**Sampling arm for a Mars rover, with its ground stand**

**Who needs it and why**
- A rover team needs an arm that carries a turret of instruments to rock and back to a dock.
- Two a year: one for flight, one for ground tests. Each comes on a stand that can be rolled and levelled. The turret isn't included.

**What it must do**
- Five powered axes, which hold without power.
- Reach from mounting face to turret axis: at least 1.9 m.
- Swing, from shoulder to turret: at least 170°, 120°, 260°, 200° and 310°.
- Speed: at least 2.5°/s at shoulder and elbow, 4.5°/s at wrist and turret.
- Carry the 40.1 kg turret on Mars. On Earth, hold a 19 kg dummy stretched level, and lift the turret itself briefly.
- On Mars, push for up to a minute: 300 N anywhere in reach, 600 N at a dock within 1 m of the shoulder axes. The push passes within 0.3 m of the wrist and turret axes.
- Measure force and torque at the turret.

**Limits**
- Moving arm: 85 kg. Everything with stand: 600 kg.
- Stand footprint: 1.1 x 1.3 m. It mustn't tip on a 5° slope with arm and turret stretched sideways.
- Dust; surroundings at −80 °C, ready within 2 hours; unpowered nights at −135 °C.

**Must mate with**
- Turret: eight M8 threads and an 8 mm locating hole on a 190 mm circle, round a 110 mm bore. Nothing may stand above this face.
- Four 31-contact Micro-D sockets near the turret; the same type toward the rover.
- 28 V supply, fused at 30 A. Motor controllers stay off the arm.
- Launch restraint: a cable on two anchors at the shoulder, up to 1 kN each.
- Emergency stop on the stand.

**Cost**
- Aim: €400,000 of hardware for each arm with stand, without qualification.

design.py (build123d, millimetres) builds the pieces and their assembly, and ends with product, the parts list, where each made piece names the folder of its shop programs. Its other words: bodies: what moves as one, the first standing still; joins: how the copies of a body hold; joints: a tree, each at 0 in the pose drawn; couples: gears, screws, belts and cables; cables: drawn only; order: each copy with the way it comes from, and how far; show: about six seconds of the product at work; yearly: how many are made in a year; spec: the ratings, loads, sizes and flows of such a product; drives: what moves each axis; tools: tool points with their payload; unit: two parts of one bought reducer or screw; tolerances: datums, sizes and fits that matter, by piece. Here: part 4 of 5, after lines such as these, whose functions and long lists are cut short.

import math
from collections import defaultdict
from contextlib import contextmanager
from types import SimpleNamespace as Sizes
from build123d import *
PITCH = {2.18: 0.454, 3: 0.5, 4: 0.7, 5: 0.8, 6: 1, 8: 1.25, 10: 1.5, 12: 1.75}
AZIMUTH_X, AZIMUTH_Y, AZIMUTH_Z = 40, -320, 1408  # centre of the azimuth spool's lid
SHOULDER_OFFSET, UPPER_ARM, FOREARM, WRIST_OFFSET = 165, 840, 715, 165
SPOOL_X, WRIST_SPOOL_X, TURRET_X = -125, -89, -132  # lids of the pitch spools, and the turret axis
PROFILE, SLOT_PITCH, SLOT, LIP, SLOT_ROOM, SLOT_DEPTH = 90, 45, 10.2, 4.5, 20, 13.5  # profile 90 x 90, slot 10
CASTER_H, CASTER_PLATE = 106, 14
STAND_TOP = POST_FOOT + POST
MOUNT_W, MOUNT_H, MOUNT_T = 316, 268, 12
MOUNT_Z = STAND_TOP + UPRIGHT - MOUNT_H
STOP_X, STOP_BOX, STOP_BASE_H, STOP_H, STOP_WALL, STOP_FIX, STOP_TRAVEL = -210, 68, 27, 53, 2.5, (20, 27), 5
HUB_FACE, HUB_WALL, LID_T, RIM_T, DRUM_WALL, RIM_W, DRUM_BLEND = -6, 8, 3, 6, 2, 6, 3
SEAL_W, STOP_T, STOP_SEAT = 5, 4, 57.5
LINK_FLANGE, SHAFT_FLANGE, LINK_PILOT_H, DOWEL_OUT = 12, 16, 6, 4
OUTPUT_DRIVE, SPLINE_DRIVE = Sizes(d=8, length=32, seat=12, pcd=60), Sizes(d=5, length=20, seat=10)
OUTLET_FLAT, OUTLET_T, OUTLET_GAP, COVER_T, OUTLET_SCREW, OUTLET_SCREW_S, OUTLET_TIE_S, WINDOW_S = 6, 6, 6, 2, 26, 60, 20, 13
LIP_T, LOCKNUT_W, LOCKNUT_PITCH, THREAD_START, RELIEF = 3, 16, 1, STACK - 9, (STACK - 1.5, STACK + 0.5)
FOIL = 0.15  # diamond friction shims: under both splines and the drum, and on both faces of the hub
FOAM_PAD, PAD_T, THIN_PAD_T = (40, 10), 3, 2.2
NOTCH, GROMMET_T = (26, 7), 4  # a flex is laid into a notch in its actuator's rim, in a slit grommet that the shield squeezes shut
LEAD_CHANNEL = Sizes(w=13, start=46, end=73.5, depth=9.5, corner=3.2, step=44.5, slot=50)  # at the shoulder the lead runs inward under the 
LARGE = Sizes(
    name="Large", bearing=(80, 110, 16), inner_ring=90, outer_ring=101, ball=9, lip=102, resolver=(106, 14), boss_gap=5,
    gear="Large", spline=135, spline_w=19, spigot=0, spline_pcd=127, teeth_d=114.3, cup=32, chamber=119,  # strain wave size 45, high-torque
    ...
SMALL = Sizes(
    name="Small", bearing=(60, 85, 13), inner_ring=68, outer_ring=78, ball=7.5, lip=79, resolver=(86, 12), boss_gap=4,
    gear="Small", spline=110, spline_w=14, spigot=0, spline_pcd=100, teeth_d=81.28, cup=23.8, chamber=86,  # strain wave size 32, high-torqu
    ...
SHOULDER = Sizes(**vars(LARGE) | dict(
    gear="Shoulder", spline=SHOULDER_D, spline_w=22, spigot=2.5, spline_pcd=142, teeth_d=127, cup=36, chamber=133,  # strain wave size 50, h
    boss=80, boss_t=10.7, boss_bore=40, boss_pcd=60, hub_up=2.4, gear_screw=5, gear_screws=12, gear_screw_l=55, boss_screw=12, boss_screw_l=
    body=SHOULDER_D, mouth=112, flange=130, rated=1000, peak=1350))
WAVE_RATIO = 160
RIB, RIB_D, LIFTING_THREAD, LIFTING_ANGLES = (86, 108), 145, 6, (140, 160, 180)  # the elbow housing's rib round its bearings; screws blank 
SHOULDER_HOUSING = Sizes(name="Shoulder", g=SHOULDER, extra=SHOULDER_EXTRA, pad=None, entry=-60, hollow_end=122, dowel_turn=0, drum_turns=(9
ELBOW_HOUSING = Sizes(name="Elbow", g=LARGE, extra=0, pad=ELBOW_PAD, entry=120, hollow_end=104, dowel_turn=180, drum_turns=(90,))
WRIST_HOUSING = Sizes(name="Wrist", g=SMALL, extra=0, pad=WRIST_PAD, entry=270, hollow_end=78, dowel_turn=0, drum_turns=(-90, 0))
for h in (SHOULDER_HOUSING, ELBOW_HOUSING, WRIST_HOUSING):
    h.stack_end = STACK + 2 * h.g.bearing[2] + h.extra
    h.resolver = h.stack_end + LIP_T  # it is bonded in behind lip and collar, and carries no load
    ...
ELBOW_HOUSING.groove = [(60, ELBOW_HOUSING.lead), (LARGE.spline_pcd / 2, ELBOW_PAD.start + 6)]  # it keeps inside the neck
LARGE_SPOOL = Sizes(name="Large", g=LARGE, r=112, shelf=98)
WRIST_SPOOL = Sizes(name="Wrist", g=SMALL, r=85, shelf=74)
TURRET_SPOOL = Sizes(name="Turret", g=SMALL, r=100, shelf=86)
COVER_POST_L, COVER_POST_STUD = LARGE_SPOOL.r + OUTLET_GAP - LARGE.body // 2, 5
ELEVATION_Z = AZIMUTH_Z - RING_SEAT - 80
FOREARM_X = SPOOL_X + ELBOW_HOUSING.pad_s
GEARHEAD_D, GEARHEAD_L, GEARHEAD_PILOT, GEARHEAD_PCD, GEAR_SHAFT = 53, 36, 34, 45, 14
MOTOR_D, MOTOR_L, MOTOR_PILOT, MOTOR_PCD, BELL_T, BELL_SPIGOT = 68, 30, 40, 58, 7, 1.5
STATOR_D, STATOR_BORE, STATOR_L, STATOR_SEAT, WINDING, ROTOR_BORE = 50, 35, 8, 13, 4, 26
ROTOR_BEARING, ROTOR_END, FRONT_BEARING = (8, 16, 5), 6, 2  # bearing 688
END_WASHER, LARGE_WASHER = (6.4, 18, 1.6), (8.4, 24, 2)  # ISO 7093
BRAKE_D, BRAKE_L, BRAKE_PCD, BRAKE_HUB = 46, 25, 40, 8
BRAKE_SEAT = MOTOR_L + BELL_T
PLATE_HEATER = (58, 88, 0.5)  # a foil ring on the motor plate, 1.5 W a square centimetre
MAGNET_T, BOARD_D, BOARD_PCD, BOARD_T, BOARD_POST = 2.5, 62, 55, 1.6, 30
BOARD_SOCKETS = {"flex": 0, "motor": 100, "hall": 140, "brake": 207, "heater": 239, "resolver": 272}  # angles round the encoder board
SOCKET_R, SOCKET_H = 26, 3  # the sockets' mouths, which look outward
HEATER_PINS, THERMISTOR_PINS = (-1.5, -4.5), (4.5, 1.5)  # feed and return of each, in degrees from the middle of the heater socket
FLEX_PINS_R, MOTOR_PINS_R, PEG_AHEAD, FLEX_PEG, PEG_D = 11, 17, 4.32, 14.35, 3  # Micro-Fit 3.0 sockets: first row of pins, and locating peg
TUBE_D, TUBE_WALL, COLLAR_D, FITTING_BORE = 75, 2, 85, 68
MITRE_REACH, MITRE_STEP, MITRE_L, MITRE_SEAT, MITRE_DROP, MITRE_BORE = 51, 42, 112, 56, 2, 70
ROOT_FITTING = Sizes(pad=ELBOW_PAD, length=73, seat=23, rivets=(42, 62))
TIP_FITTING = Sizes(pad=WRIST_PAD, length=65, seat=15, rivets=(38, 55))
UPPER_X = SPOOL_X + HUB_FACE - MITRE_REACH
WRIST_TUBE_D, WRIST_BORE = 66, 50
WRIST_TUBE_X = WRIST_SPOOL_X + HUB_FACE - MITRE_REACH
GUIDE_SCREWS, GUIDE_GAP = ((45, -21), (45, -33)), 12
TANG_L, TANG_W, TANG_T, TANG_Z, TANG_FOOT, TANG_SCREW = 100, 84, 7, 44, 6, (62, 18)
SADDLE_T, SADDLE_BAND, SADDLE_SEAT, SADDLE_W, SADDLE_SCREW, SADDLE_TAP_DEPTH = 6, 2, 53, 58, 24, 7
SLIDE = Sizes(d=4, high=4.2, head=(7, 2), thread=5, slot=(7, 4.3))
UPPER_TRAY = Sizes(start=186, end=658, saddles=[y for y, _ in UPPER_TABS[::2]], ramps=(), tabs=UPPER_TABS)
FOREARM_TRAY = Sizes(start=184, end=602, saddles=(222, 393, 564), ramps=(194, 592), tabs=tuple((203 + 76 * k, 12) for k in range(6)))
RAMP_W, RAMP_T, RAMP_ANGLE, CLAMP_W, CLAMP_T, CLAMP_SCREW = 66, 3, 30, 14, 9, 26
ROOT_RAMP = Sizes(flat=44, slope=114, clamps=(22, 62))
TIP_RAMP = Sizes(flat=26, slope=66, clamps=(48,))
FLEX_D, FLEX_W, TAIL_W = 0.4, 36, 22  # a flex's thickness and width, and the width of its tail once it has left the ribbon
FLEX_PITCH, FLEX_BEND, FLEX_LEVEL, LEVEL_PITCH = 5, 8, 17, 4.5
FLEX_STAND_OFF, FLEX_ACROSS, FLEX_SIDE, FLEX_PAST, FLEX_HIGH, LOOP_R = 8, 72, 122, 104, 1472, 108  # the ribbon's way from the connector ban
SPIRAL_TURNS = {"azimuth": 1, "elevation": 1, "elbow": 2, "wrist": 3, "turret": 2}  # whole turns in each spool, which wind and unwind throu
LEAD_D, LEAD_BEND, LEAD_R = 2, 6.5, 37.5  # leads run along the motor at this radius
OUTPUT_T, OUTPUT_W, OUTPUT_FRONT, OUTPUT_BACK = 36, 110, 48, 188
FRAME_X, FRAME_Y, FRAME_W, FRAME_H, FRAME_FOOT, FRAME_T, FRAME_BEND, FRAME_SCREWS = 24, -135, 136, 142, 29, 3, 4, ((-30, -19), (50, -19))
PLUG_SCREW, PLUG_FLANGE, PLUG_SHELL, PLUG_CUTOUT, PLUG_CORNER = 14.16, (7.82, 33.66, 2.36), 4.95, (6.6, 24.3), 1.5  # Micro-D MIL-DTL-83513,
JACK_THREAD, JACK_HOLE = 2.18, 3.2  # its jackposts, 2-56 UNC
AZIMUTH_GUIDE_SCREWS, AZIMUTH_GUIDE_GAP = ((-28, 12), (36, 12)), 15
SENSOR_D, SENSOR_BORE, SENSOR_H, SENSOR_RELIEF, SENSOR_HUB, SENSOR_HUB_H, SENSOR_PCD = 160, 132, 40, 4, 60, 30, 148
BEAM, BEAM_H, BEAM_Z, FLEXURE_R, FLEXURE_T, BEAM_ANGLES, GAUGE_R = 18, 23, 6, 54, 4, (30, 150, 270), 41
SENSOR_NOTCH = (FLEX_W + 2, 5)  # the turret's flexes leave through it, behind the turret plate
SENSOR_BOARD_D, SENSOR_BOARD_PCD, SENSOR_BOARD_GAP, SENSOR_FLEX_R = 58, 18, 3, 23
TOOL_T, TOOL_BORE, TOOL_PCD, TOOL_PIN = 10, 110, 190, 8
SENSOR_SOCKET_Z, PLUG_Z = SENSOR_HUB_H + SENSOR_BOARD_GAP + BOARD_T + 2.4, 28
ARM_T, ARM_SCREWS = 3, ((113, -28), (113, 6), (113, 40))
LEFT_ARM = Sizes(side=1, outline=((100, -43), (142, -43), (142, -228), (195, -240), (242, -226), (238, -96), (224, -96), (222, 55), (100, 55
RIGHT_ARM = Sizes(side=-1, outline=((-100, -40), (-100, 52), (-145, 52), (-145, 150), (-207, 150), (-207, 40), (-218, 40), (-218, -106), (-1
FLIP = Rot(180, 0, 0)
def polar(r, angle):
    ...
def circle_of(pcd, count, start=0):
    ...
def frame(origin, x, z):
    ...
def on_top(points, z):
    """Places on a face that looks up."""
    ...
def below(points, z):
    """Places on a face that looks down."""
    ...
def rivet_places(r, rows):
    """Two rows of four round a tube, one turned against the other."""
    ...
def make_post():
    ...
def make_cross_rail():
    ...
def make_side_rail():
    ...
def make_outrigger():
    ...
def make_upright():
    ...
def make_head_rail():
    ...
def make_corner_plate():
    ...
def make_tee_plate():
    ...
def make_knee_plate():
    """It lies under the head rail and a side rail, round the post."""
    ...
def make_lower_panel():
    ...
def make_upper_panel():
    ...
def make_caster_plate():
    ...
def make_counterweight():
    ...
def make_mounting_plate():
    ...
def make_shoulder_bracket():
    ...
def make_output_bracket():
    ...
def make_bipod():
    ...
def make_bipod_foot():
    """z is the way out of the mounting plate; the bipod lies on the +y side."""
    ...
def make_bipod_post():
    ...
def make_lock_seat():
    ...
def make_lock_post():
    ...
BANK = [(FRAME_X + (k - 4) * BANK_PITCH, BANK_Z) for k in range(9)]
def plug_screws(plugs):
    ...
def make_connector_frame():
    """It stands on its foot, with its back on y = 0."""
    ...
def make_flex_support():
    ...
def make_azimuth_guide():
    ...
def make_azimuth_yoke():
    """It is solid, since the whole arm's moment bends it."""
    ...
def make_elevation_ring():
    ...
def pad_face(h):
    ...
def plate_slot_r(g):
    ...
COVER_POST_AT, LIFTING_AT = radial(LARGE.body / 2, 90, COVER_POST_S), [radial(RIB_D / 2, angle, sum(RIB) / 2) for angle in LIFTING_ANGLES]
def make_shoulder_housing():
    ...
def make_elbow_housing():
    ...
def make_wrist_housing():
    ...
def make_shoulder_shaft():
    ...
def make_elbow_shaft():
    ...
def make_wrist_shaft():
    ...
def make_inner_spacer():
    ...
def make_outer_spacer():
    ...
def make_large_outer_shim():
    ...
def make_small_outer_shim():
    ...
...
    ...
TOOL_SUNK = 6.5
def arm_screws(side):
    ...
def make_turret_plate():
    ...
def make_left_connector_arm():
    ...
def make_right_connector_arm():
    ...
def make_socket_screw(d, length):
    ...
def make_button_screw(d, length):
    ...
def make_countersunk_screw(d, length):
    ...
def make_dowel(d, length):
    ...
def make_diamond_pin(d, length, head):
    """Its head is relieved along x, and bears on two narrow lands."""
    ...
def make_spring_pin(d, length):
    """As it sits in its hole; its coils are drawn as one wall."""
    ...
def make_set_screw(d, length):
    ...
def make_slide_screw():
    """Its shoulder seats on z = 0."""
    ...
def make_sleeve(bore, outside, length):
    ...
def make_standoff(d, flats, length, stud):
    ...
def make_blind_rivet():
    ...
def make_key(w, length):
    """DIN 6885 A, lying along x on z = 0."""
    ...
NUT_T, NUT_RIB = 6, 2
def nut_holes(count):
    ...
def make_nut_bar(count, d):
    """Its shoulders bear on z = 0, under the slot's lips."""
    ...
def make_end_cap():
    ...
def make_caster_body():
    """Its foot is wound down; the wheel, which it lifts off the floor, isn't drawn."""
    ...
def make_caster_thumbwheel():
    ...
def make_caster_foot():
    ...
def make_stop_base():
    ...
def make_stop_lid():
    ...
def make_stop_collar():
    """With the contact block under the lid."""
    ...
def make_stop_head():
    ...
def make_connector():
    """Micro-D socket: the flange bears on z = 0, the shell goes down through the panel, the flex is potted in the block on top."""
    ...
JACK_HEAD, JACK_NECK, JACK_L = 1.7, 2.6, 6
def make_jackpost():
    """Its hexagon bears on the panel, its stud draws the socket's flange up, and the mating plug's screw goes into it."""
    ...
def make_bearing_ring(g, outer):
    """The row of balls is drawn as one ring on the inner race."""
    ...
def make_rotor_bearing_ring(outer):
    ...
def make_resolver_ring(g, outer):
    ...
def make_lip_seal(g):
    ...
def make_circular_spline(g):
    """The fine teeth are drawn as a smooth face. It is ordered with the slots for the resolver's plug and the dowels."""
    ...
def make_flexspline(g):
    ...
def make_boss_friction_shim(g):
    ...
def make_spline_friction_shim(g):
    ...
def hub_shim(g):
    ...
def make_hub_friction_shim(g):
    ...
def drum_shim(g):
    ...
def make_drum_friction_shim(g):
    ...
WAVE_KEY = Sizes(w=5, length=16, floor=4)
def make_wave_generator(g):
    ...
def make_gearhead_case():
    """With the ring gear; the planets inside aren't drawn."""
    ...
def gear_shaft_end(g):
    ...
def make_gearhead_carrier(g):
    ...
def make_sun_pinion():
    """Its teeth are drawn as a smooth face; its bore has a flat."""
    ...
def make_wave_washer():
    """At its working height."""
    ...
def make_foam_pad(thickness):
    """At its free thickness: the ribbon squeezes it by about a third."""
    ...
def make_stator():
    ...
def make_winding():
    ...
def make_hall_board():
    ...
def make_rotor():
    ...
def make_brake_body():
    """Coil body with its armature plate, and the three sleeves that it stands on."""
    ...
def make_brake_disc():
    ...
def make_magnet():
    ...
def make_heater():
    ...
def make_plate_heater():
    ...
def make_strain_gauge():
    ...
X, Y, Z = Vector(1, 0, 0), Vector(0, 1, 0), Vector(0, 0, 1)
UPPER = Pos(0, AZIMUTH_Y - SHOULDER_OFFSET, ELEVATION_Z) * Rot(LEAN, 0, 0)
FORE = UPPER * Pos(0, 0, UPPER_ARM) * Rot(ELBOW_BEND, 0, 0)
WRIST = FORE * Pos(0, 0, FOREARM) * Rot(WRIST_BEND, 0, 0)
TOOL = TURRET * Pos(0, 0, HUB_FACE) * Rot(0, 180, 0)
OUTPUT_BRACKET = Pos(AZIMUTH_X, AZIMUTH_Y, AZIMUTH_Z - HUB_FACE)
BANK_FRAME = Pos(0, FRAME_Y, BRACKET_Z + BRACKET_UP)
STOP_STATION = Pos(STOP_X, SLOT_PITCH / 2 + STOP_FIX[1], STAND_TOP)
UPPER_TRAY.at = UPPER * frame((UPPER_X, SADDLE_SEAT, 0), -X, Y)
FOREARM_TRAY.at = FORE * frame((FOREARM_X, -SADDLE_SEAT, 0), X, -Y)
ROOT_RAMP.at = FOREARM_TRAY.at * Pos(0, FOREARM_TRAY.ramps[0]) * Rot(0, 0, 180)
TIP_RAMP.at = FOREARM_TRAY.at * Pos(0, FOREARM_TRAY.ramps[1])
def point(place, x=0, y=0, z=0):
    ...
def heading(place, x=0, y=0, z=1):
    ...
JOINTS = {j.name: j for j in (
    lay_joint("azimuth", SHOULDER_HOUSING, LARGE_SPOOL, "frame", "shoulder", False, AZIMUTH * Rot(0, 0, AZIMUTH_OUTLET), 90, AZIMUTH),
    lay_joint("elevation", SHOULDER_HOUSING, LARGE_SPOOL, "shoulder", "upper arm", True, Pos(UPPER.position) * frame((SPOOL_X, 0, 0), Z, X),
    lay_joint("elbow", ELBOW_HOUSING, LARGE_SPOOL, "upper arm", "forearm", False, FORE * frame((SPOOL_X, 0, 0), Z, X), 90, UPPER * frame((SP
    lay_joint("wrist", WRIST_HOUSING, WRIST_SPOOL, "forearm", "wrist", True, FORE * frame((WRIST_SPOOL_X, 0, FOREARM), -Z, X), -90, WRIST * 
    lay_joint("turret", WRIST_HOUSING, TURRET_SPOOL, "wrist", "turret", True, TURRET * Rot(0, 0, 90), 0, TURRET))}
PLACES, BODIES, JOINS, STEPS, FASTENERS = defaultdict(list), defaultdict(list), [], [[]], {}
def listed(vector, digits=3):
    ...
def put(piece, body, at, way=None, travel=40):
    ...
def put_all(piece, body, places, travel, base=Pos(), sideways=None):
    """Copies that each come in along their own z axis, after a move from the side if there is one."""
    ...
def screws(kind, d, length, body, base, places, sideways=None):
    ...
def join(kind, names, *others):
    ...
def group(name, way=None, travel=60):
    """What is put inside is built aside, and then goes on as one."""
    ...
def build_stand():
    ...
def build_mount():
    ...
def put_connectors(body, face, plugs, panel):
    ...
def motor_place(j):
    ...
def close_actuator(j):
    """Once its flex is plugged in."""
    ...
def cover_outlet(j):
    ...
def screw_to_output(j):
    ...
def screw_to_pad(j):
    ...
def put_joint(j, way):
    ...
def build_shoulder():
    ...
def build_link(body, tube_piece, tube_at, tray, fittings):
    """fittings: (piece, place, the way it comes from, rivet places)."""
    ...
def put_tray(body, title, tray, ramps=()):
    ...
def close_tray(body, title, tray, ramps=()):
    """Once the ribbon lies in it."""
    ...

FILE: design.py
def put_guide(piece, body, fitting, d, side):
    holes = guide_holes(d, (side,))
    put_all("Guide spacer", body, holes, 20, fitting)
    put(piece, body, fitting * frame((0, side * (d / 2 + GUIDE_GAP) + COVER_T * (side > 0), 0), X, -Y), [heading(fitting, 0, side, 0) * 10, heading(fitting) * 130])
    screws("Button", 4, 20, body, fitting, [at * Pos(0, 0, GUIDE_GAP + COVER_T) for at in holes])


def gauge_places():
    """One on each face of each beam; those on opposite faces make a full bridge."""
    faces = [Pos(GAUGE_R, 0, BEAM_Z + BEAM_H), Pos(GAUGE_R, 0, BEAM_Z) * FLIP, *(frame((GAUGE_R, s * BEAM / 2, BEAM_Z + BEAM_H / 2), X, Y * s) for s in (-1, 1))]
    return [Rot(0, 0, a) * at for a in BEAM_ANGLES for at in faces]


def build_tool_end():
    out, back = heading(TOOL), TOOL * Pos(0, 0, SENSOR_H - ARM_T)
    with group("force sensor", out):
        sensor = put("Force sensor", "turret", TOOL)
        for at in gauge_places():
            join("glue", [put("Strain gauge", "turret", TOOL * at, out if at.position.Z > BEAM_Z + 1 else -out, SENSOR_H)], sensor)
    screw_to_output(JOINTS["turret"])
    holes = circle_of(SENSOR_BOARD_PCD, 3, 90)
    put_all("Board spacer", "turret", on_top(holes, SENSOR_HUB_H), 30, TOOL)
    put("Sensor board", "turret", TOOL * Pos(0, 0, SENSOR_HUB_H + SENSOR_BOARD_GAP), out)
    screws("Socket", 3, 10, "turret", TOOL, on_top(holes, SENSOR_HUB_H + SENSOR_BOARD_GAP + BOARD_T))
    with group("turret plate", out):
        put("Turret plate", "turret", TOOL * Pos(0, 0, SENSOR_H))
        for piece, arm in (("Left connector arm", LEFT_ARM), ("Right connector arm", RIGHT_ARM)):
            put(piece, "turret", back, -out)
            screws("Socket", 5, 12, "turret", back, below(arm_screws(arm.side), 0))
    screws("Socket", 6, 16, "turret", TOOL, on_top(circle_of(SENSOR_PCD, 6), SENSOR_H + TOOL_T - TOOL_SUNK))
    put_connectors("turret", back * FLIP, [(x, -y) for x, y in LEFT_ARM.plugs + RIGHT_ARM.plugs], ARM_T)


def build_arm():
    azimuth, elevation, elbow, wrist, turret = JOINTS.values()
    with group("shoulder", -Z):
        build_shoulder()
    screw_to_output(azimuth)
    guide = OUTPUT_BRACKET * frame((0, -OUTPUT_FRONT, 0), X, -Y)
    put_all("Azimuth guide spacer", "frame", on_top(AZIMUTH_GUIDE_SCREWS, 0), 30, guide)
    put("Azimuth guide", "frame", guide * Pos(0, 0, AZIMUTH_GUIDE_GAP), -Y)
    screws("Button", 4, 25, "frame", guide, on_top(AZIMUTH_GUIDE_SCREWS, AZIMUTH_GUIDE_GAP + COVER_T))

    lower, upper = UPPER * Pos(UPPER_X, 0, 0) * FLIP, UPPER * Pos(UPPER_X, 0, UPPER_ARM)
    with group("upper arm", -X):
        build_link("upper arm", "Upper arm tube", UPPER * Pos(UPPER_X, 0, MITRE_SEAT), UPPER_TRAY, [("Mitre fitting", at, heading(at), mitre_rivets()) for at in (lower, upper)])
        put_guide("Flex guide", "upper arm", lower, COLLAR_D, -1)
        put_guide("Flex guide", "upper arm", upper, COLLAR_D, 1)
        put_tray("upper arm", "Upper arm", UPPER_TRAY)
    screw_to_output(elevation)
    put_joint(elbow, X)
    screw_to_output(elbow)
    close_tray("upper arm", "Upper arm", UPPER_TRAY)
    screws("Socket", LIFTING_THREAD, 8, elbow.fixed, elbow.case, LIFTING_AT)
    tang = upper * Pos(MITRE_REACH + FOIL, 0, TANG_Z) * Rot(0, 0, 180)
    put("Stow tang", "upper arm", tang, -X)
    screws("Socket", 5, 14, "upper arm", tang, tang_holes())

    root, tip = (j.case * pad_face(j.housing) for j in (elbow, wrist))
    with group("forearm", heading(FORE)):
        build_link("forearm", "Forearm tube", root * Pos(0, 0, ROOT_FITTING.seat), FOREARM_TRAY,
                   [(piece, at, -heading(at), rivet_places(COLLAR_D / 2, f.rivets)) for piece, at, f in (("Root fitting", root, ROOT_FITTING), ("Tip fitting", tip, TIP_FITTING))])
    screw_to_pad(elbow)
    put_joint(wrist, heading(FORE))
    screw_to_pad(wrist)
    put_tray("forearm", "Forearm", FOREARM_TRAY, (("Root ramp", ROOT_RAMP), ("Tip ramp", TIP_RAMP)))
    cover_outlet(elbow)
    close_tray("forearm", "Forearm", FOREARM_TRAY, (ROOT_RAMP, TIP_RAMP))
    cover_outlet(wrist)

    bracket = WRIST * Pos(WRIST_TUBE_X, 0, 0)
    with group("wrist", -X):
        put("Wrist bracket", "wrist", bracket)
        put_joint(turret, -heading(WRIST))
        screw_to_pad(turret)
        put_guide("Wrist flex guide", "wrist", bracket, WRIST_TUBE_D, 1)
        cover_outlet(turret)
    screw_to_output(wrist)
    build_tool_end()
    for j in JOINTS.values():
        close_actuator(j)


build_stand()
build_mount()
build_arm()


# ================================================================ cables
# Each flex is a shielded polyimide laminate, FLEX_D thick and FLEX_W wide, cut to the shape of its way. They lie on each other as one ribbon, 3.2 thick at most,
# which is wound like a clock spring in each spool. Each is drawn as one line of its thickness, and the lines are spread over the ribbon's width
def corners(body, base, *points):
    return [(body, point(base, *p), None) for p in points]


def backwards(way):
    return [(body, at, ahead and -ahead) for body, at, ahead in reversed(way)]


def cable(d, finish, bend, way):
    """way lists (body, point, direction); a point without a direction is a corner, and is rounded."""
    through = []
    for before, (body, at, ahead), after in zip([None, *way], way, [*way[1:], None]):
        if ahead or not before or not after:
            stations = [(at, ahead or (after[1] - at if after else at - before[1]).normalized())]
        else:
            into, out = (at - before[1]).normalized(), (after[1] - at).normalized()
            cut = bend * math.tan(math.radians(into.get_angle(out)) / 2)
            stations = [(at - into * cut, into), (at + out * cut, out)]
        for p, direction in stations:
            if not through or (p - Vector(through[-1][1])).dot(direction) > 0.5:
                through.append([body, listed(p, 2), listed(direction)])
    return {"d": d, "finish": finish, "through": through}


def through_spool(j, slot, window):
    """From the hub's slot, in a loose spiral, out of the drum's window; slot and window are the flex's lanes in them."""
    inner, outer = j.housing.g.flex_r, j.spool.r + OUTLET_GAP / 2 - 2 * FLEX_BEND
    level = FLEX_LEVEL + LEVEL_PITCH * (slot / FLEX_PITCH + 3.5)
    sweep = (j.outlet - 60 - 180) % 360 + 360 * SPIRAL_TURNS[j.name]
    count = round(sweep / 60)
    way = [*corners(j.output, j.hub, (slot, inner, level)), (j.output, point(j.hub, slot - FLEX_BEND, inner, level), heading(j.hub, -1, 0, 0))]
    for k in range(count + 1):
        angle, r = 180 + sweep * k / count, inner + 5 + (outer - inner - 3) * k / count
        way.append((j.output if k < count / 2 else j.fixed, point(j.hub, *polar(r, angle), level), heading(j.hub, *polar(1, angle + 90), 0)))
    return [*way, (j.fixed, point(j.drum, outer, window - FLEX_BEND, level), heading(j.drum, 0, 1, 0)), *corners(j.fixed, j.drum, (outer, window, level), (j.spool.r + OUTLET_GAP / 2, window, level))]


def to_socket(j, socket, turn=0):
    angle, level = BOARD_SOCKETS[socket] + turn, BRAKE_SEAT + BOARD_POST + BOARD_T + SOCKET_H
    return corners(j.fixed, motor_place(j), (*polar(LEAD_R, angle), level), (*polar(MOTOR_PINS_R + 3 if socket in ("flex", "motor") else SOCKET_R, angle), level))


def entry_station(j):
    return j.housing.end - NOTCH[1] / 2


def to_actuator(j, r):
    """The flex's last stretch: from radius r through the grommet, and along the motor to the board."""
    entry = j.pack * Pos(0, 0, entry_station(j))
    return corners(j.fixed, entry, (r, 0, 0), (LEAD_R, 0, 0)) + to_socket(j, "flex")


def flex(k):
    """Flexes 0 to 4 end at the actuators, 5 at the force sensor, 6 and 7 at the turret's connectors."""
    azimuth, elevation, elbow, wrist, turret = JOINTS.values()
    lane = {first: (k - (first + 7) / 2) * FLEX_PITCH for first in range(6)}  # its place among those from the first on
    (x, z), side, high = BANK[k + 1], FLEX_SIDE + lane[0], FLEX_HIGH - lane[0]
    rise, front, plane = BANK_FRAME.position.Z, AZIMUTH_Y - LARGE.flex_r, FRAME_Y - FRAME_T - FLEX_STAND_OFF
    way = corners("frame", Pos(), (x, plane, rise + z - PLUG_CUTOUT[1] / 2), (x, plane, rise + FLEX_ACROSS + lane[0]), (side, plane, rise + FLEX_ACROSS + lane[0]), (side, plane, high),
                  (FLEX_PAST, AZIMUTH_Y + 60, high), (FLEX_PAST, front, high), (AZIMUTH_X + lane[0], front, high)) + through_spool(azimuth, lane[0], lane[0])
    over = LARGE_SPOOL.r + OUTLET_GAP / 2
    level = ELEVATION_Z + over
    way += corners("shoulder", azimuth.drum, (over, lane[0], AZIMUTH_Z - level))
    x = way[-1][1].X
    if k == 0:
        return way + corners("shoulder", Pos(AZIMUTH_X, AZIMUTH_Y, level), *(polar(LOOP_R, a) for a in (-75, -40, -5, 30))) + to_actuator(azimuth, LOOP_R)
    if k == 1:
        return way + corners("shoulder", Pos(0, UPPER.position.Y + 30, level), (x, 0), (SPOOL_X + entry_station(elevation), 0)) + to_actuator(elevation, LOOP_R)
    way += corners("shoulder", Pos(0, UPPER.position.Y, level), (x, lane[2])) + backwards(through_spool(elevation, lane[2], -lane[2]))
    way += corners("upper arm", UPPER * Pos(UPPER_X - lane[2], LARGE.flex_r), (0, 0, -lane[2]), (0, 0, UPPER_ARM + lane[2])) + through_spool(elbow, -lane[2], -lane[2])
    if k == 2:
        past = TAIL_W / 2 + 7  # the cover's post
        return way + corners("forearm", elbow.drum, (over, -lane[2], 110), (over, past, 170), (over, past, entry_station(elbow))) + to_actuator(elbow, LOOP_R)
    way += corners("forearm", FORE, (FOREARM_X - lane[3], -over, lane[2]))
    for ramp, s, heights in ((ROOT_RAMP, 1, (over, LARGE.flex_r)), (TIP_RAMP, -1, (LARGE.flex_r, WRIST_SPOOL.r + OUTLET_GAP / 2))):
        run, climb = polar(1, RAMP_ANGLE)
        way += corners("forearm", ramp.at * ramp_slope(ramp), *[(s * lane[3], (height - SADDLE_SEAT - PAD_T * run) / climb, PAD_T) for height in heights])
    over = WRIST_SPOOL.r + OUTLET_GAP / 2
    if k == 3:
        return way + corners("forearm", FORE, (FOREARM_X - lane[3], -over, FOREARM - 15)) + to_actuator(wrist, over)
    way += corners("forearm", FORE, (FOREARM_X - lane[3], -over, FOREARM - lane[4])) + backwards(through_spool(wrist, -lane[4], lane[4]))
    down = WRIST * Pos(TURRET_X - lane[4], SMALL.flex_r)
    way += corners("wrist", down, (0, 0, lane[4]))
    if k == 4:
        return way + corners("wrist", down, (0, 0, -72), (62, 0, -120)) + to_actuator(turret, over)
    slot = {5: 0, 6: -FLEX_PITCH, 7: FLEX_PITCH}[k]
    way += corners("wrist", down, (0, 0, TURRET_SPOOL.r + OUTLET_GAP / 2 - WRIST_OFFSET)) + backwards(through_spool(turret, slot, lane[4]))
    if k == 5:
        return way + corners("turret", TOOL, (0, SMALL.flex_r, SENSOR_SOCKET_Z), (0, SENSOR_FLEX_R, SENSOR_SOCKET_Z))
    arm = LEFT_ARM if k == 6 else RIGHT_ARM
    (x, y), level, clear = arm.plugs[0], SENSOR_H - SENSOR_NOTCH[1] + 1.5, (SENSOR_D + FLEX_W) / 2 + 2
    return way + corners("turret", TOOL, (-slot, SMALL.flex_r, level), (-slot, clear, level), (arm.side * 80, clear, PLUG_Z), (*arm.way, PLUG_Z), (x, y + 50, PLUG_Z), (x, y + PLUG_CUTOUT[1] / 2 - 0.5, PLUG_Z))


def leads(j):
    """From the encoder board to motor, Hall sensors, brake, thermistor, plate heater and resolver. The gearhead's heater lies across the plate heater's terminals."""
    h, g, at, coil = j.housing, j.housing.g, motor_place(j), STATOR_SEAT + STATOR_L + WINDING
    ways = [corners(j.fixed, at, (x, STATOR_D / 2 - 2, z), (x, LEAD_R, z)) + to_socket(j, socket) for socket, x, z in (("motor", 1.5, coil - 0.7), ("hall", -1.5, coil + 0.6))]
    foil, ring = (GEARHEAD_D / 2 + 0.5, 14 - GEARHEAD_L), PLATE_HEATER[2] - GEARHEAD_L
    wires = [corners(j.fixed, at, *[(*polar(radius, BOARD_SOCKETS[socket] + turn), z) for radius in (r, LEAD_R)]) + to_socket(j, socket, turn)
             for socket, (r, z), pins in (("brake", (BRAKE_D / 2, BRAKE_SEAT + 15), (-1.5, 1.5)), ("heater", foil, THERMISTOR_PINS)) for turn in pins]
    wires += [corners(j.fixed, at, (*polar(LEAD_R, BOARD_SOCKETS["heater"] + turn), ring)) + to_socket(j, "heater", turn) for turn in HEATER_PINS]
    wires += [corners(j.fixed, at, *[(*polar(r, BOARD_SOCKETS["heater"] + turn), z) for r, z in (foil, (LEAD_R - 2, foil[1]), (LEAD_R - 2, ring))]) for turn in HEATER_PINS]
    pitch_r, slot_r, turn, wrap = g.spline_pcd / 2, plate_slot_r(g), h.plate + plate_slot_end(g) + LEAD_BEND, BOARD_SOCKETS["resolver"] - g.lead
    way = [(g.resolver[0] / 2, h.lead), h.groove[0]]
    for (before, _), (r, start) in zip(h.groove, h.groove[1:]):
        way += [(before, start + 4), (r, start + 16)]
    if slot_r < pitch_r:
        way += [(r, h.plate + LEAD_CHANNEL.depth / 2) for r in (pitch_r, slot_r)]
    way += [(slot_r, turn), (LEAD_R - 1, turn), (LEAD_R - 1, turn + 10)]
    ways.append(corners(j.fixed, j.pack * Rot(0, 0, g.lead), *[(r, 0, station) for r, station in way])
                + corners(j.fixed, at, *[(*polar(LEAD_R + 2, g.lead + wrap * k / 4), 12 * k - 6) for k in range(1, 5)]) + to_socket(j, "resolver"))
    return [cable(LEAD_D, "white plastic", LEAD_BEND, way) for way in ways] + [cable(1.2, ("red plastic", "black plastic")[k % 2], LEAD_BEND, way) for k, way in enumerate(wires)]


def gauge_leads():
    ways, beam = [], BEAM / 2 + 0.9
    for a in BEAM_ANGLES:
        at = TOOL * Rot(0, 0, a)
        ways.append(corners("turret", at, (GAUGE_R, 0, BEAM_Z + BEAM_H + 0.4), (GAUGE_R, 0, SENSOR_SOCKET_Z), (SOCKET_R, 0, SENSOR_SOCKET_Z)))
        ways.append(corners("turret", at, (GAUGE_R, 0, BEAM_Z - 0.9), (GAUGE_R, beam + 3, BEAM_Z - 0.9), (GAUGE_R, beam + 3, SENSOR_SOCKET_Z), (SOCKET_R, 2.2, SENSOR_SOCKET_Z)))
        ways += [corners("turret", at, (GAUGE_R, s * beam, BEAM_Z + BEAM_H / 2), (GAUGE_R, s * beam, SENSOR_SOCKET_Z), (SOCKET_R, 1.1 * s, SENSOR_SOCKET_Z)) for s in (-1, 1)]
    return [cable(1, "white plastic", 4, way) for way in ways]

def jumpers():
    """Each arm's flex runs on from its first connector to its second."""
    return [cable(FLEX_D, AMBER, FLEX_BEND, corners("turret", TOOL, *[(x, y, PLUG_Z) for x, y in arm.plugs])) for arm in (LEFT_ARM, RIGHT_ARM)]


def stop_cable():
    (x, z), rise, plane, behind, over = BANK[0], BANK_FRAME.position.Z, FRAME_Y - FRAME_T - FLEX_STAND_OFF, PROFILE + 30, MOUNT_Z + MOUNT_H + 4
    way = corners("frame", STOP_STATION, (0, 15, STOP_BASE_H / 2), (0, behind - STOP_STATION.position.Y, STOP_BASE_H / 2))
    way += corners("frame", Pos(), (-40, behind, STAND_TOP + 20), (-40, behind, over), (-40, -40, over), (x - 22, plane + 40, over), (x - 22, plane, over + 5), (x, plane, over + 45), (x, plane, rise + z - PLUG_CUTOUT[1] / 2))
    return cable(5, "black rubber", 19, way)


# ================================================================ materials and finishes
BLACK, ORANGE, AMBER, GREY = "#1b1b1e paint", "#e0451c paint", "#c27a14 plastic", "#55565a paint"
BLACK_ANODISED, GREY_ANODISED, GOLD = "#1b1b1e anodised", "#55565a anodised", "#a8894a anodised"
AL6061, AL7075, AL5052, EXTRUSION = "aluminium 6061-T6", "aluminium 7075-T6", "aluminium 5052-H32", "aluminium 6063-T6"
TITANIUM = "titanium grade 2"


def made(material, finish, *names):
    return {name: {"folder": name.lower().replace(" ", "_"), "material": material, "finish": finish} for name in names}


def bought(name, material, finish, grams, threads=()):
    return {"bought": name, "material": material, "finish": finish, "grams": grams} | ({"threads": list(threads)} if threads else {})


def thread(male, d, points, start, end):
    return [{"male": male, "d": d, "pitch": PITCH[d], "from": listed((x, y, start)), "to": listed((x, y, end))} for x, y in points]


def locknut_thread(g, male):
    start, end = (THREAD_START, RELIEF[0]) if male else (LOCKNUT_PLAIN, LOCKNUT_W)
    return {"threads": [{"male": male, "d": g.bearing[0], "pitch": LOCKNUT_PITCH, "from": [0, 0, start], "to": [0, 0, end]}]}


def strain_wave(g, number, torque, grams):
    """The bought reducer of one size, with its friction shims."""
    reducer = f"strain wave reducer, high-torque cup set size {number}, {WAVE_RATIO}:1, {torque} N m average, {'black ' * bool(g.spigot)}circular spline with a {g.spline} rim and a lead slot"
    parts = {"circular spline": "blackened steel" if g.spigot else "steel", "flexspline": "steel", "wave generator": "steel"}
    return {f"{g.gear} {part}": bought(reducer, "steel", finish, mass) for (part, finish), mass in zip(parts.items(), grams)} | {
        f"{g.gear} boss friction shim": bought(f"diamond friction shim {g.boss_bore + 1} x {g.boss} x {FOIL}, 8 holes", "steel", "nickel", round(g.boss ** 2 / 2200, 1)),
        f"{g.gear} spline friction shim": bought(f"diamond friction shim {g.chamber + 1} x {g.spline - 1} x {FOIL}, {g.gear_screws + (g is SHOULDER)} holes and {'two slots' if g is SHOULDER else 'a slot'}", "steel", "nickel", round((g.spline ** 2 - g.chamber ** 2) / 1300, 1))}


def gearing(g, grams):
    """The other bought parts of one size of joint."""
    bore, outside, width = g.bearing
    gearhead = f"planetary gearhead {GEARHEAD_D}, two stages, {g.ratio}:1"
    bearing = f"angular contact ball bearing {bore} x {outside} x {width}, 25 degrees, of a matched back-to-back pair with light preload"
    resolver = f"pancake resolver {bore} x {g.resolver[0]} x {g.resolver[1]}, 7 V, 10 kHz"
    parts = {
        "gearhead case": (gearhead, thread(False, 4, circle_of(GEARHEAD_PCD, 4, 45), 0, 10.5) + thread(False, 4, circle_of(MOTOR_PCD, 3), GEARHEAD_L, GEARHEAD_L - 9)),
        "gearhead carrier": (gearhead, thread(False, 6, [(0, 0)], gear_shaft_end(g), gear_shaft_end(g) + 13)), "sun pinion": (gearhead, ()),
        "bearing inner ring": (bearing, ()), "bearing outer ring": (bearing, ()), "resolver inner ring": (resolver, ()), "resolver outer ring": (resolver, ())}
    return {f"{g.name} {part}": bought(name, "steel", "steel", mass, threads) for (part, (name, threads)), mass in zip(parts.items(), grams)} | {
        f"{g.name} lip seal": bought(f"rotary lip seal {g.inner_ring} x {g.inner_ring + 2 * SEAL_W} x {SEAL_W}, fluorosilicone with a PTFE lip", "silicone", "black rubber", round(g.inner_ring / 10)),
        f"{g.name} spring pin": bought(f"coiled spring pin ISO 8748, heavy duty, {g.stop_dowel} x {4 * g.stop_dowel}, stainless", "stainless spring steel 301", "stainless steel", round(0.02 * g.stop_dowel ** 3, 1)),
        **{f"{g.name} {seat} friction shim": bought(f"diamond friction shim {small} x {large} x {FOIL}, holed for the {seat}", "steel", "nickel", round((large ** 2 - small ** 2) / 1300, 1))
           for seat, (small, large) in (("hub", hub_shim(g)), ("drum", drum_shim(g)))}}


MOTOR = f"frameless brushless motor {STATOR_D} x {STATOR_L}, bore {ROTOR_BORE}, 28 V, 0.25 N m, Hall sensors"
BRAKE = f"spring-applied brake 0.5 N m, 28 V 8 W, bore {ROTOR_END}, {BRAKE_D} x {BRAKE_L}"
CASTER = f"levelling caster, {CASTER_H} high, stem M12, 500 kg"
STOP_UNIT = f"emergency stop station {STOP_BOX} x {STOP_BOX}, 40 mm head, 2 NC, 24 V"
PIECES = {
    **made(EXTRUSION, BLACK_ANODISED, "Post", "Cross rail", "Head rail", "Side rail", "Outrigger"),
    **made(EXTRUSION, GREY_ANODISED, "Upright"),
    **made(AL6061, ORANGE, "Corner plate", "Tee plate", "Knee plate", "Mounting plate"),
    **made("acrylic", "#0c0c0e plastic", "Lower panel", "Upper panel"),
    **made("mild steel S235", BLACK, "Counterweight"),
    **made(AL7075, GOLD, "Shoulder bracket", "Bipod", "Bipod foot", "Bipod post"),
    "Outer lock seat": {"folder": "lock_seat", "material": AL6061, "finish": ORANGE},
    "Inner lock seat": {"folder": "lock_seat", "material": AL6061, "finish": BLACK},
    **made("phosphor bronze", "phosphor bronze", "Lock post"),
    **made(AL5052, BLACK, "Connector frame", "Upper arm lid", "Forearm lid"),
    **made(AL7075, BLACK, "Azimuth guide", "Outlet cover", "Elbow cover", "Wrist cover", "Elbow cover floor", "Wrist cover floor", "Left connector arm", "Right connector arm"),
    **made(AL7075, GREY, "Flex support"),
    **made(AL5052, "aluminium", "Root ramp", "Tip ramp"),
    **made(TITANIUM, BLACK, "Output bracket", "Azimuth yoke", "Elevation ring", "Shoulder housing", "Elbow housing", "Wrist housing", "Stow tang", "Wrist bracket", "Force sensor", "Turret plate"),
    **made(TITANIUM, "#26222b paint", "Upper arm tube", "Forearm tube"),
    **{name: piece | locknut_thread(h.g, True) for h in (SHOULDER_HOUSING, ELBOW_HOUSING, WRIST_HOUSING) for name, piece in made(TITANIUM, "titanium", f"{h.name} shaft").items()},
    **{name: piece | locknut_thread(g, False) for g in (LARGE, SMALL) for name, piece in made("stainless steel 420", "stainless steel", f"{g.name} locknut").items()},
    **made(TITANIUM, "titanium", "Inner spacer", "Outer spacer"),
    **made(TITANIUM, "#9c937f titanium", "Mitre fitting", "Root fitting", "Tip fitting"),
    **made("stainless steel 303", "stainless steel", "Shoulder clamp ring", "Large clamp ring", "Small clamp ring", "End bell", "Rotor shaft"),
    **made("stainless steel 304", "stainless steel", "Large outer shim", "Small outer shim"),
    **made("wear steel 450 HB", "nickel", *(f"{j.title} stop plate" for j in JOINTS.values())),
    **made(AL7075, "aluminium", "Large motor plate", "Small motor plate", "Motor housing"),
    **made("brass C360", "brass", "Magnet holder"),
    **made(AL7075, BLACK_ANODISED, "Large spool hub", "Small spool hub"),
    **made(AL7075, BLACK, "Shoulder motor plate", *(f"{spool.name} spool drum" for spool in (LARGE_SPOOL, WRIST_SPOOL, TURRET_SPOOL))),
    **made(AL6061, BLACK, "Caster plate", "Shoulder motor shield", "Large motor shield", "Small motor shield", "Tray saddle", "Upper arm tray", "Forearm tray",
           *(f"{spool.name} spool lid" for spool in (LARGE_SPOOL, WRIST_SPOOL, TURRET_SPOOL))),
    **made("phenolic laminate", "#2a211b plastic", "Large spool seal", "Small spool seal", "Cable outlet"),
    **made("phenolic laminate", AMBER, "Flex clamp"),
    **made("foam", "black rubber", "Outlet gasket"),  # closed-cell silicone foam
    **made("silicone", "black rubber", "Slot plug", "Flex grommet", "Lead grommet"),
    **made("felt", "#8a867c felt", "Large felt ring", "Small felt ring"),  # PTFE felt
    **made(AL5052, GREY_ANODISED, *(f"{spool.name} separator" for spool in (LARGE_SPOOL, WRIST_SPOOL, TURRET_SPOOL))),
    **made("PC", "clear", "Flex guide"),
    **made("PC", "#b8964e plastic", "Wrist flex guide"),
    **made("FR4", "green plastic", "Encoder board", "Sensor board"),
    **strain_wave(SHOULDER, 50, 1096, (730, 640, 1200)),
    **strain_wave(LARGE, 45, 819, (560, 470, 870)),
    **strain_wave(SMALL, 32, 281, (445, 178, 267)),
    **gearing(LARGE, (400, 260, 6, 210, 160, 140, 170)),
    **gearing(SMALL, (400, 255, 6, 110, 85, 90, 120)),
    "Rotor bearing inner ring": {"bought": "BEARING 688"},
    "Rotor bearing outer ring": {"bought": "BEARING 688"},
    "Stator": bought(MOTOR, "steel", "steel", 40),
    "Winding": bought(MOTOR, "copper", "copper", 43),
    "Hall board": bought(MOTOR, "FR4", "green plastic", 2),
    "Rotor": bought(MOTOR, "steel", "steel", 32),
    "Brake body": bought(BRAKE, "steel", "blackened steel", 177),
    "Brake disc": bought(BRAKE, "steel", "steel", 13),
    "Encoder magnet": bought(f"magnet {ROTOR_END} x {MAGNET_T}, samarium cobalt, magnetised across", "steel", "steel", 0.6),
    "Heater": bought("polyimide foil heater 28 V 10 W with thermistor, 18 wide", "polyimide", AMBER, 2),
    "Plate heater": bought(f"polyimide foil heater 28 V 50 W with thermostat, ring {PLATE_HEATER[0]} x {PLATE_HEATER[1]}", "polyimide", AMBER, 3),
    "Slide screw": bought(f"low-head shoulder screw M3 x {SLIDE.thread}, shoulder {SLIDE.d} x {SLIDE.high}, stainless steel", "stainless steel 303", "stainless steel", 1.2, thread(True, 3, [(0, 0)], 0, -SLIDE.thread)),
    "Strain gauge": bought("foil strain gauge, tee rosette as a half bridge, 350 ohm, matched to titanium, 9 x 6", "polyimide", AMBER, 0.1),
    "Connector": bought("Micro-D panel socket for power and signals, 31 contacts, 28 V 3 A, with 2-56 inserts, potted to its flex", "aluminium", AMBER, 8, thread(False, JACK_THREAD, plug_screws([(0, 0)]), 0, PLUG_FLANGE[2])),
    "Jackpost": bought("Micro-D jackpost 2-56 UNC for mounting behind a 3 mm panel", "stainless steel 303", "stainless steel", 0.3, thread(True, JACK_THREAD, [(0, 0)], -JACK_NECK, -JACK_L)),
    "Wave key": bought("parallel key DIN6885 A 5 x 5 x 16, steel C45", "steel", "steel", 3),
    "Brake key": bought("parallel key DIN6885 A 2 x 2 x 8, steel C45", "steel", "steel", 0.2),
    "End washer": bought("large washer ISO7093 6, 6.4 x 18 x 1.6", "steel", "zinc steel", 2.8),
    "Large washer": bought("large washer ISO7093 8, 8.4 x 24 x 2", "steel", "zinc steel", 6.2),
    "Wave washer": bought("wave spring washer for a 16 mm bearing, 15.6 x 12.8 x 0.2, 20 N", "spring steel", "steel", 0.1) | {"flexible": True},
    "Foam pad": bought(f"self-adhesive silicone foam pad {FOAM_PAD[0]} x {FOAM_PAD[1]} x {PAD_T}", "foam", "black rubber", 0.3),
    "Thin foam pad": bought(f"self-adhesive silicone foam pad {FOAM_PAD[0]} x {FOAM_PAD[1]} x {THIN_PAD_T}", "foam", "black rubber", 0.2),
    "Board standoff": bought(f"hexagon standoff M3 x {BOARD_POST}, male and female, stainless steel", "stainless steel 303", "stainless steel", 6, thread(True, 3, [(0, 0)], 0, -6) + thread(False, 3, [(0, 0)], BOARD_POST, BOARD_POST - 9)),
    "Cover post": bought(f"hexagon standoff M4 x {COVER_POST_L}, male and female, stud {COVER_POST_STUD}, black steel", "steel", "blackened steel", 14, thread(True, 4, [(0, 0)], 0, -COVER_POST_STUD) + thread(False, 4, [(0, 0)], COVER_POST_L, COVER_POST_L - 9)),
    "Outlet spacer": bought(f"round spacer M3 x {OUTLET_GAP}, 6 across, aluminium", "aluminium", "aluminium", 0.3),
    "Board spacer": bought(f"round spacer M3 x {SENSOR_BOARD_GAP}, 6 across, aluminium", "aluminium", "aluminium", 0.2),
    "Guide spacer": bought(f"round spacer M4 x {GUIDE_GAP}, 8 across, aluminium", "aluminium", "aluminium", 1.1),
    "Azimuth guide spacer": bought(f"round spacer M4 x {AZIMUTH_GUIDE_GAP}, 8 across, aluminium", "aluminium", "aluminium", 1.4),
    "Blind rivet": bought("stainless blind rivet 4 x 12, dome head, grip 6.5 to 8.5", "stainless steel 304", "stainless steel", 1.7) | {"set": True},
    "Long nut bar": bought("T-slot nut bar, slot 10, 4 x M8 at 45", "steel", "zinc steel", 128, thread(False, 8, nut_holes(4), NUT_RIB, -NUT_T)),
    "Short nut bar": bought("T-slot nut bar, slot 10, 2 x M8 at 45", "steel", "zinc steel", 52, thread(False, 8, nut_holes(2), NUT_RIB, -NUT_T)),
    "Slot nut": bought("T-slot nut, slot 10, M4", "steel", "zinc steel", 17, thread(False, 4, nut_holes(1), NUT_RIB, -NUT_T)),
    "End cap": bought(f"end cap for profile {PROFILE} x {PROFILE}", "PA6", "black plastic", 38),
    "Caster body": bought(CASTER, "aluminium", "#e4e2da paint", 900, thread(True, 12, [(0, 0)], CASTER_H, CASTER_H + 12)),
    "Caster thumbwheel": bought(CASTER, "PA6", "#b3261c plastic", 115),
    "Caster foot": bought(CASTER, "steel", "black rubber", 350),
    "Stop station base": bought(STOP_UNIT, "PC", "#e8b410 plastic", 37),
    "Stop station lid": bought(STOP_UNIT, "PC", "#e8b410 plastic", 30),
    "Stop contact block": bought(STOP_UNIT, "PC", "grey plastic", 55),
    "Stop button": bought(STOP_UNIT, "PC", "#c8201c plastic", 25),
    **FASTENERS}


def copies(piece, shape):
    return [at * shape for at in PLACES[piece]]


if __name__ == "__main__":
    assembly = Compound(children=[
        *copies("Post", make_post()),  # Post
        *copies("Cross rail", make_cross_rail()),  # Cross rail
        *copies("Head rail", make_head_rail()),  # Head rail
        *copies("Side rail", make_side_rail()),  # Side rail
        *copies("Outrigger", make_outrigger()),  # Outrigger
        *copies("Upright", make_upright()),  # Upright
        *copies("Corner plate", make_corner_plate()),  # Corner plate
        *copies("Tee plate", make_tee_plate()),  # Tee plate
        *copies("Knee plate", make_knee_plate()),  # Knee plate
        *copies("Mounting plate", make_mounting_plate()),  # Mounting plate
        *copies("Lower panel", make_lower_panel()),  # Lower panel
        *copies("Upper panel", make_upper_panel()),  # Upper panel
        *copies("Counterweight", make_counterweight()),  # Counterweight
        *copies("Shoulder bracket", make_shoulder_bracket()),  # Shoulder bracket
        *copies("Bipod", make_bipod()),  # Bipod
        *copies("Bipod foot", make_bipod_foot()),  # Bipod foot
        *copies("Bipod post", make_bipod_post()),  # Bipod post
        *copies("Outer lock seat", make_lock_seat()),  # Outer lock seat
        *copies("Inner lock seat", make_lock_seat()),  # Inner lock seat
        *copies("Lock post", make_lock_post()),  # Lock post
        *copies("Connector frame", make_connector_frame()),  # Connector frame
        *copies("Upper arm lid", make_upper_arm_lid()),  # Upper arm lid
        *copies("Forearm lid", make_forearm_lid()),  # Forearm lid
        *copies("Azimuth guide", make_azimuth_guide()),  # Azimuth guide
        *copies("Outlet cover", make_outlet_cover()),  # Outlet cover
        *copies("Elbow cover", make_elbow_cover()),  # Elbow cover
        *copies("Wrist cover", make_wrist_cover()),  # Wrist cover
        *copies("Elbow cover floor", make_elbow_cover_floor()),  # Elbow cover floor
        *copies("Wrist cover floor", make_wrist_cover_floor()),  # Wrist cover floor
        *copies("Left connector arm", make_left_connector_arm()),  # Left connector arm
        *copies("Right connector arm", make_right_connector_arm()),  # Right connector arm
        *copies("Flex support", make_flex_support()),  # Flex support
        *copies("Root ramp", make_root_ramp()),  # Root ramp
        *copies("Tip ramp", make_tip_ramp()),  # Tip ramp
        *copies("Output bracket", make_output_bracket()),  # Output bracket
        *copies("Azimuth yoke", make_azimuth_yoke()),  # Azimuth yoke
        *copies("Elevation ring", make_elevation_ring()),  # Elevation ring
        *copies("Shoulder housing", make_shoulder_housing()),  # Shoulder housing
        *copies("Elbow housing", make_elbow_housing()),  # Elbow housing
        *copies("Wrist housing", make_wrist_housing()),  # Wrist housing
        *copies("Stow tang", make_stow_tang()),  # Stow tang
        *copies("Wrist bracket", make_wrist_bracket()),  # Wrist bracket
        *copies("Force sensor", make_force_sensor()),  # Force sensor
        *copies("Turret plate", make_turret_plate()),  # Turret plate
        *copies("Upper arm tube", make_upper_arm_tube()),  # Upper arm tube
        *copies("Forearm tube", make_forearm_tube()),  # Forearm tube
        *copies("Shoulder shaft", make_shoulder_shaft()),  # Shoulder shaft
        *copies("Elbow shaft", make_elbow_shaft()),  # Elbow shaft
        *copies("Wrist shaft", make_wrist_shaft()),  # Wrist shaft
        *copies("Large locknut", make_large_locknut()),  # Large locknut
        *copies("Small locknut", make_small_locknut()),  # Small locknut
        *copies("Inner spacer", make_inner_spacer()),  # Inner spacer
        *copies("Outer spacer", make_outer_spacer()),  # Outer spacer
        *copies("Mitre fitting", make_mitre_fitting()),  # Mitre fitting
        *copies("Root fitting", make_root_fitting()),  # Root fitting
        *copies("Tip fitting", make_tip_fitting()),  # Tip fitting
        *copies("Shoulder clamp ring", make_shoulder_clamp_ring()),  # Shoulder clamp ring
        *copies("Large clamp ring", make_large_clamp_ring()),  # Large clamp ring
        *copies("Small clamp ring", make_small_clamp_ring()),  # Small clamp ring
        *copies("End bell", make_end_bell()),  # End bell
        *copies("Rotor shaft", make_rotor_shaft()),  # Rotor shaft
        *copies("Large outer shim", make_large_outer_shim()),  # Large outer shim
        *copies("Small outer shim", make_small_outer_shim()),  # Small outer shim
        *copies("Azimuth stop plate", make_azimuth_stop_plate()),  # Azimuth stop plate
        *copies("Elevation stop plate", make_elevation_stop_plate()),  # Elevation stop plate
        *copies("Elbow stop plate", make_elbow_stop_plate()),  # Elbow stop plate
        *copies("Wrist stop plate", make_wrist_stop_plate()),  # Wrist stop plate
        *copies("Turret stop plate", make_turret_stop_plate()),  # Turret stop plate
        *copies("Shoulder motor plate", make_shoulder_motor_plate()),  # Shoulder motor plate
        *copies("Large motor plate", make_large_motor_plate()),  # Large motor plate
        *copies("Small motor plate", make_small_motor_plate()),  # Small motor plate
        *copies("Motor housing", make_motor_housing()),  # Motor housing
        *copies("Magnet holder", make_magnet_holder()),  # Magnet holder
        *copies("Large spool hub", make_large_spool_hub()),  # Large spool hub
        *copies("Small spool hub", make_small_spool_hub()),  # Small spool hub
        *copies("Large spool drum", make_large_spool_drum()),  # Large spool drum
        *copies("Wrist spool drum", make_wrist_spool_drum()),  # Wrist spool drum
        *copies("Turret spool drum", make_turret_spool_drum()),  # Turret spool drum
        *copies("Caster plate", make_caster_plate()),  # Caster plate
        *copies("Shoulder motor shield", make_shoulder_motor_shield()),  # Shoulder motor shield
        *copies("Large motor shield", make_large_motor_shield()),  # Large motor shield
        *copies("Small motor shield", make_small_motor_shield()),  # Small motor shield
        *copies("Tray saddle", make_tray_saddle()),  # Tray saddle
        *copies("Upper arm tray", make_upper_arm_tray()),  # Upper arm tray
        *copies("Forearm tray", make_forearm_tray()),  # Forearm tray
        *copies("Large spool lid", make_large_spool_lid()),  # Large spool lid
        *copies("Wrist spool lid", make_wrist_spool_lid()),  # Wrist spool lid
        *copies("Turret spool lid", make_turret_spool_lid()),  # Turret spool lid
        *copies("Large spool seal", make_large_spool_seal()),  # Large spool seal
        *copies("Small spool seal", make_small_spool_seal()),  # Small spool seal
        *copies("Large felt ring", make_large_felt_ring()),  # Large felt ring
        *copies("Small felt ring", make_small_felt_ring()),  # Small felt ring
        *copies("Large separator", make_large_separator()),  # Large separator
        *copies("Wrist separator", make_wrist_separator()),  # Wrist separator
        *copies("Turret separator", make_turret_separator()),  # Turret separator
        *copies("Cable outlet", make_cable_outlet()),  # Cable outlet
        *copies("Flex clamp", make_flex_clamp()),  # Flex clamp
        *copies("Outlet gasket", make_outlet_gasket()),  # Outlet gasket
        *copies("Slot plug", make_slot_plug()),  # Slot plug
        *copies("Flex grommet", make_flex_grommet()),  # Flex grommet
        *copies("Lead grommet", make_lead_grommet()),  # Lead grommet
        *copies("Flex guide", make_flex_guide()),  # Flex guide
        *copies("Wrist flex guide", make_wrist_flex_guide()),  # Wrist flex guide
        *copies("Encoder board", make_encoder_board()),  # Encoder board
        *copies("Sensor board", make_sensor_board()),  # Sensor board
        *copies("Shoulder circular spline", make_circular_spline(SHOULDER)),  # Shoulder circular spline
        *copies("Shoulder flexspline", make_flexspline(SHOULDER)),  # Shoulder flexspline
        *copies("Shoulder wave generator", make_wave_generator(SHOULDER)),  # Shoulder wave generator
        *copies("Shoulder boss friction shim", make_boss_friction_shim(SHOULDER)),  # Shoulder boss friction shim
        *copies("Shoulder spline friction shim", make_spline_friction_shim(SHOULDER)),  # Shoulder spline friction shim
        *copies("Large circular spline", make_circular_spline(LARGE)),  # Large circular spline
        *copies("Large flexspline", make_flexspline(LARGE)),  # Large flexspline
        *copies("Large wave generator", make_wave_generator(LARGE)),  # Large wave generator
        *copies("Large gearhead case", make_gearhead_case()),  # Large gearhead case
        *copies("Large gearhead carrier", make_gearhead_carrier(LARGE)),  # Large gearhead carrier
        *copies("Large sun pinion", make_sun_pinion()),  # Large sun pinion
        *copies("Large bearing inner ring", make_bearing_ring(LARGE, False)),  # Large bearing inner ring
        *copies("Large bearing outer ring", make_bearing_ring(LARGE, True)),  # Large bearing outer ring
        *copies("Large resolver inner ring", make_resolver_ring(LARGE, False)),  # Large resolver inner ring
        *copies("Large resolver outer ring", make_resolver_ring(LARGE, True)),  # Large resolver outer ring
        *copies("Large lip seal", make_lip_seal(LARGE)),  # Large lip seal
        *copies("Large boss friction shim", make_boss_friction_shim(LARGE)),  # Large boss friction shim
        *copies("Large spline friction shim", make_spline_friction_shim(LARGE)),  # Large spline friction shim
        *copies("Large hub friction shim", make_hub_friction_shim(LARGE)),  # Large hub friction shim
        *copies("Large drum friction shim", make_drum_friction_shim(LARGE)),  # Large drum friction shim
        *copies("Large spring pin", make_spring_pin(LARGE.stop_dowel, 4 * LARGE.stop_dowel)),  # Large spring pin
        *copies("Small circular spline", make_circular_spline(SMALL)),  # Small circular spline
        *copies("Small flexspline", make_flexspline(SMALL)),  # Small flexspline
        *copies("Small wave generator", make_wave_generator(SMALL)),  # Small wave generator
        *copies("Small gearhead case", make_gearhead_case()),  # Small gearhead case
        *copies("Small gearhead carrier", make_gearhead_carrier(SMALL)),  # Small gearhead carrier
        *copies("Small sun pinion", make_sun_pinion()),  # Small sun pinion
        *copies("Small bearing inner ring", make_bearing_ring(SMALL, False)),  # Small bearing inner ring
        *copies("Small bearing outer ring", make_bearing_ring(SMALL, True)),  # Small bearing outer ring
        *copies("Small resolver inner ring", make_resolver_ring(SMALL, False)),  # Small resolver inner ring
        *copies("Small resolver outer ring", make_resolver_ring(SMALL, True)),  # Small resolver outer ring
        *copies("Small lip seal", make_lip_seal(SMALL)),  # Small lip seal
        *copies("Small boss friction shim", make_boss_friction_shim(SMALL)),  # Small boss friction shim
        *copies("Small spline friction shim", make_spline_friction_shim(SMALL)),  # Small spline friction shim
        *copies("Small hub friction shim", make_hub_friction_shim(SMALL)),  # Small hub friction shim
        *copies("Small drum friction shim", make_drum_friction_shim(SMALL)),  # Small drum friction shim
        *copies("Small spring pin", make_spring_pin(SMALL.stop_dowel, 4 * SMALL.stop_dowel)),  # Small spring pin
        *copies("Rotor bearing inner ring", make_rotor_bearing_ring(False)),  # Rotor bearing inner ring
        *copies("Rotor bearing outer ring", make_rotor_bearing_ring(True)),  # Rotor bearing outer ring
        *copies("Stator", make_stator()),  # Stator
        *copies("Winding", make_winding()),  # Winding
        *copies("Hall board", make_hall_board()),  # Hall board
        *copies("Rotor", make_rotor()),  # Rotor
        *copies("Brake body", make_brake_body()),  # Brake body
        *copies("Brake disc", make_brake_disc()),  # Brake disc
        *copies("Encoder magnet", make_magnet()),  # Encoder magnet
        *copies("Heater", make_heater()),  # Heater
        *copies("Plate heater", make_plate_heater()),  # Plate heater
        *copies("Strain gauge", make_strain_gauge()),  # Strain gauge
        *copies("Connector", make_connector()),  # Connector
        *copies("Jackpost", make_jackpost()),  # Jackpost
        *copies("Wave key", make_key(WAVE_KEY.w, WAVE_KEY.length)),  # Wave key
        *copies("Brake key", make_key(BRAKE_KEY.w, BRAKE_KEY.length)),  # Brake key
        *copies("End washer", make_sleeve(*END_WASHER)),  # End washer
        *copies("Large washer", make_sleeve(*LARGE_WASHER)),  # Large washer
        *copies("Wave washer", make_wave_washer()),  # Wave washer
        *copies("Foam pad", make_foam_pad(PAD_T)),  # Foam pad
        *copies("Thin foam pad", make_foam_pad(THIN_PAD_T)),  # Thin foam pad
        *copies("Board standoff", make_standoff(3, 5.5, BOARD_POST, 6)),  # Board standoff
        *copies("Cover post", make_standoff(4, 7, COVER_POST_L, COVER_POST_STUD)),  # Cover post
        *copies("Outlet spacer", make_sleeve(3.2, 6, OUTLET_GAP)),  # Outlet spacer
        *copies("Board spacer", make_sleeve(3.2, 6, SENSOR_BOARD_GAP)),  # Board spacer
        *copies("Guide spacer", make_sleeve(4.3, 8, GUIDE_GAP)),  # Guide spacer
        *copies("Azimuth guide spacer", make_sleeve(4.3, 8, AZIMUTH_GUIDE_GAP)),  # Azimuth guide spacer
        *copies("Blind rivet", make_blind_rivet()),  # Blind rivet
        *copies("Slide screw", make_slide_screw()),  # Slide screw
        *copies("Long nut bar", make_nut_bar(4, 8)),  # Long nut bar
        *copies("Short nut bar", make_nut_bar(2, 8)),  # Short nut bar
        *copies("Slot nut", make_nut_bar(1, 4)),  # Slot nut
        *copies("End cap", make_end_cap()),  # End cap
        *copies("Caster body", make_caster_body()),  # Caster body
        *copies("Caster thumbwheel", make_caster_thumbwheel()),  # Caster thumbwheel
        *copies("Caster foot", make_caster_foot()),  # Caster foot
        *copies("Stop station base", make_stop_base()),  # Stop station base
        *copies("Stop station lid", make_stop_lid()),  # Stop station lid
        *copies("Stop contact block", make_stop_collar()),  # Stop contact block
        *copies("Stop button", make_stop_head()),  # Stop button
        *copies("Button screw M8x16", make_button_screw(8, 16)),  # Button screw M8x16
        *copies("Button screw M8x20", make_button_screw(8, 20)),  # Button screw M8x20
        *copies("Socket screw M8x130", make_socket_screw(8, 130)),  # Socket screw M8x130
        *copies("Socket screw M8x110", make_socket_screw(8, 110)),  # Socket screw M8x110
        *copies("Button screw M4x12", make_button_screw(4, 12)),  # Button screw M4x12
        *copies("Button screw M8x25", make_button_screw(8, 25)),  # Button screw M8x25
        *copies("Socket screw M8x35", make_socket_screw(8, 35)),  # Socket screw M8x35
        *copies("Socket screw M10x45", make_socket_screw(10, 45)),  # Socket screw M10x45
        *copies("Socket screw M8x45", make_socket_screw(8, 45)),  # Socket screw M8x45
        *copies("Socket screw M10x110", make_socket_screw(10, 110)),  # Socket screw M10x110
        *copies("Socket screw M8x25", make_socket_screw(8, 25)),  # Socket screw M8x25
        *copies("Socket screw M8x90", make_socket_screw(8, 90)),  # Socket screw M8x90
        *copies("Button screw M3x6", make_button_screw(3, 6)),  # Button screw M3x6
        *copies("Socket screw M5x12", make_socket_screw(5, 12)),  # Socket screw M5x12
        *copies("Socket screw M12x30", make_socket_screw(12, 30)),  # Socket screw M12x30
        *copies("Socket screw M5x55", make_socket_screw(5, 55)),  # Socket screw M5x55
        *copies("Socket screw M10x25", make_socket_screw(10, 25)),  # Socket screw M10x25
        *copies("Socket screw M4x12", make_socket_screw(4, 12)),  # Socket screw M4x12
        *copies("Socket screw M4x16", make_socket_screw(4, 16)),  # Socket screw M4x16

        *copies("Socket screw M6x12", make_socket_screw(6, 12)),  # Socket screw M6x12
        *copies("Socket screw M4x45", make_socket_screw(4, 45)),  # Socket screw M4x45
        *copies("Socket screw M3x30", make_socket_screw(3, 30)),  # Socket screw M3x30
        *copies("Socket screw M3x8", make_socket_screw(3, 8)),  # Socket screw M3x8
        *copies("Socket screw M6x30", make_socket_screw(6, 30)),  # Socket screw M6x30
        *copies("Dowel 6x16", make_dowel(6, 16)),  # Dowel 6x16
        *copies("Dowel 5x20", make_dowel(SPLINE_DRIVE.d, SPLINE_DRIVE.length)),  # Dowel 5x20
        *copies("Dowel 8x32", make_dowel(OUTPUT_DRIVE.d, OUTPUT_DRIVE.length)),  # Dowel 8x32
        *copies("Dowel 10x24", make_dowel(10, 24)),  # Dowel 10x24
        *copies("Dowel 12x22", make_dowel(12, 22)),  # Dowel 12x22
        *copies("Diamond pin 6x16", make_diamond_pin(6, 16, 8)),  # Diamond pin 6x16
        *copies("Diamond pin 10x24", make_diamond_pin(10, 24, 12)),  # Diamond pin 10x24
        *copies("Diamond pin 5x12", make_diamond_pin(5, 12, DOWEL_OUT)),  # Diamond pin 5x12
        *copies("Diamond pin 4x12", make_diamond_pin(4, 12, DOWEL_OUT)),  # Diamond pin 4x12
        *copies("Diamond pin 6x22", make_diamond_pin(6, 22, HUB_WALL + DOWEL_OUT)),  # Diamond pin 6x22
        *copies("Diamond pin 4x20", make_diamond_pin(4, 20, HUB_WALL + DOWEL_OUT)),  # Diamond pin 4x20
        *copies("Set screw M4x5", make_set_screw(4, 5)),  # Set screw M4x5
        *copies("Set screw M4x4", make_set_screw(4, 4)),  # Set screw M4x4
        *copies("Socket screw M4x40", make_socket_screw(4, 40)),  # Socket screw M4x40
        *copies("Socket screw M3x12", make_socket_screw(3, 12)),  # Socket screw M3x12
        *copies("Countersunk screw M3x8", make_countersunk_screw(3, 8)),  # Countersunk screw M3x8
        *copies("Countersunk screw M4x16", make_countersunk_screw(4, 16)),  # Countersunk screw M4x16
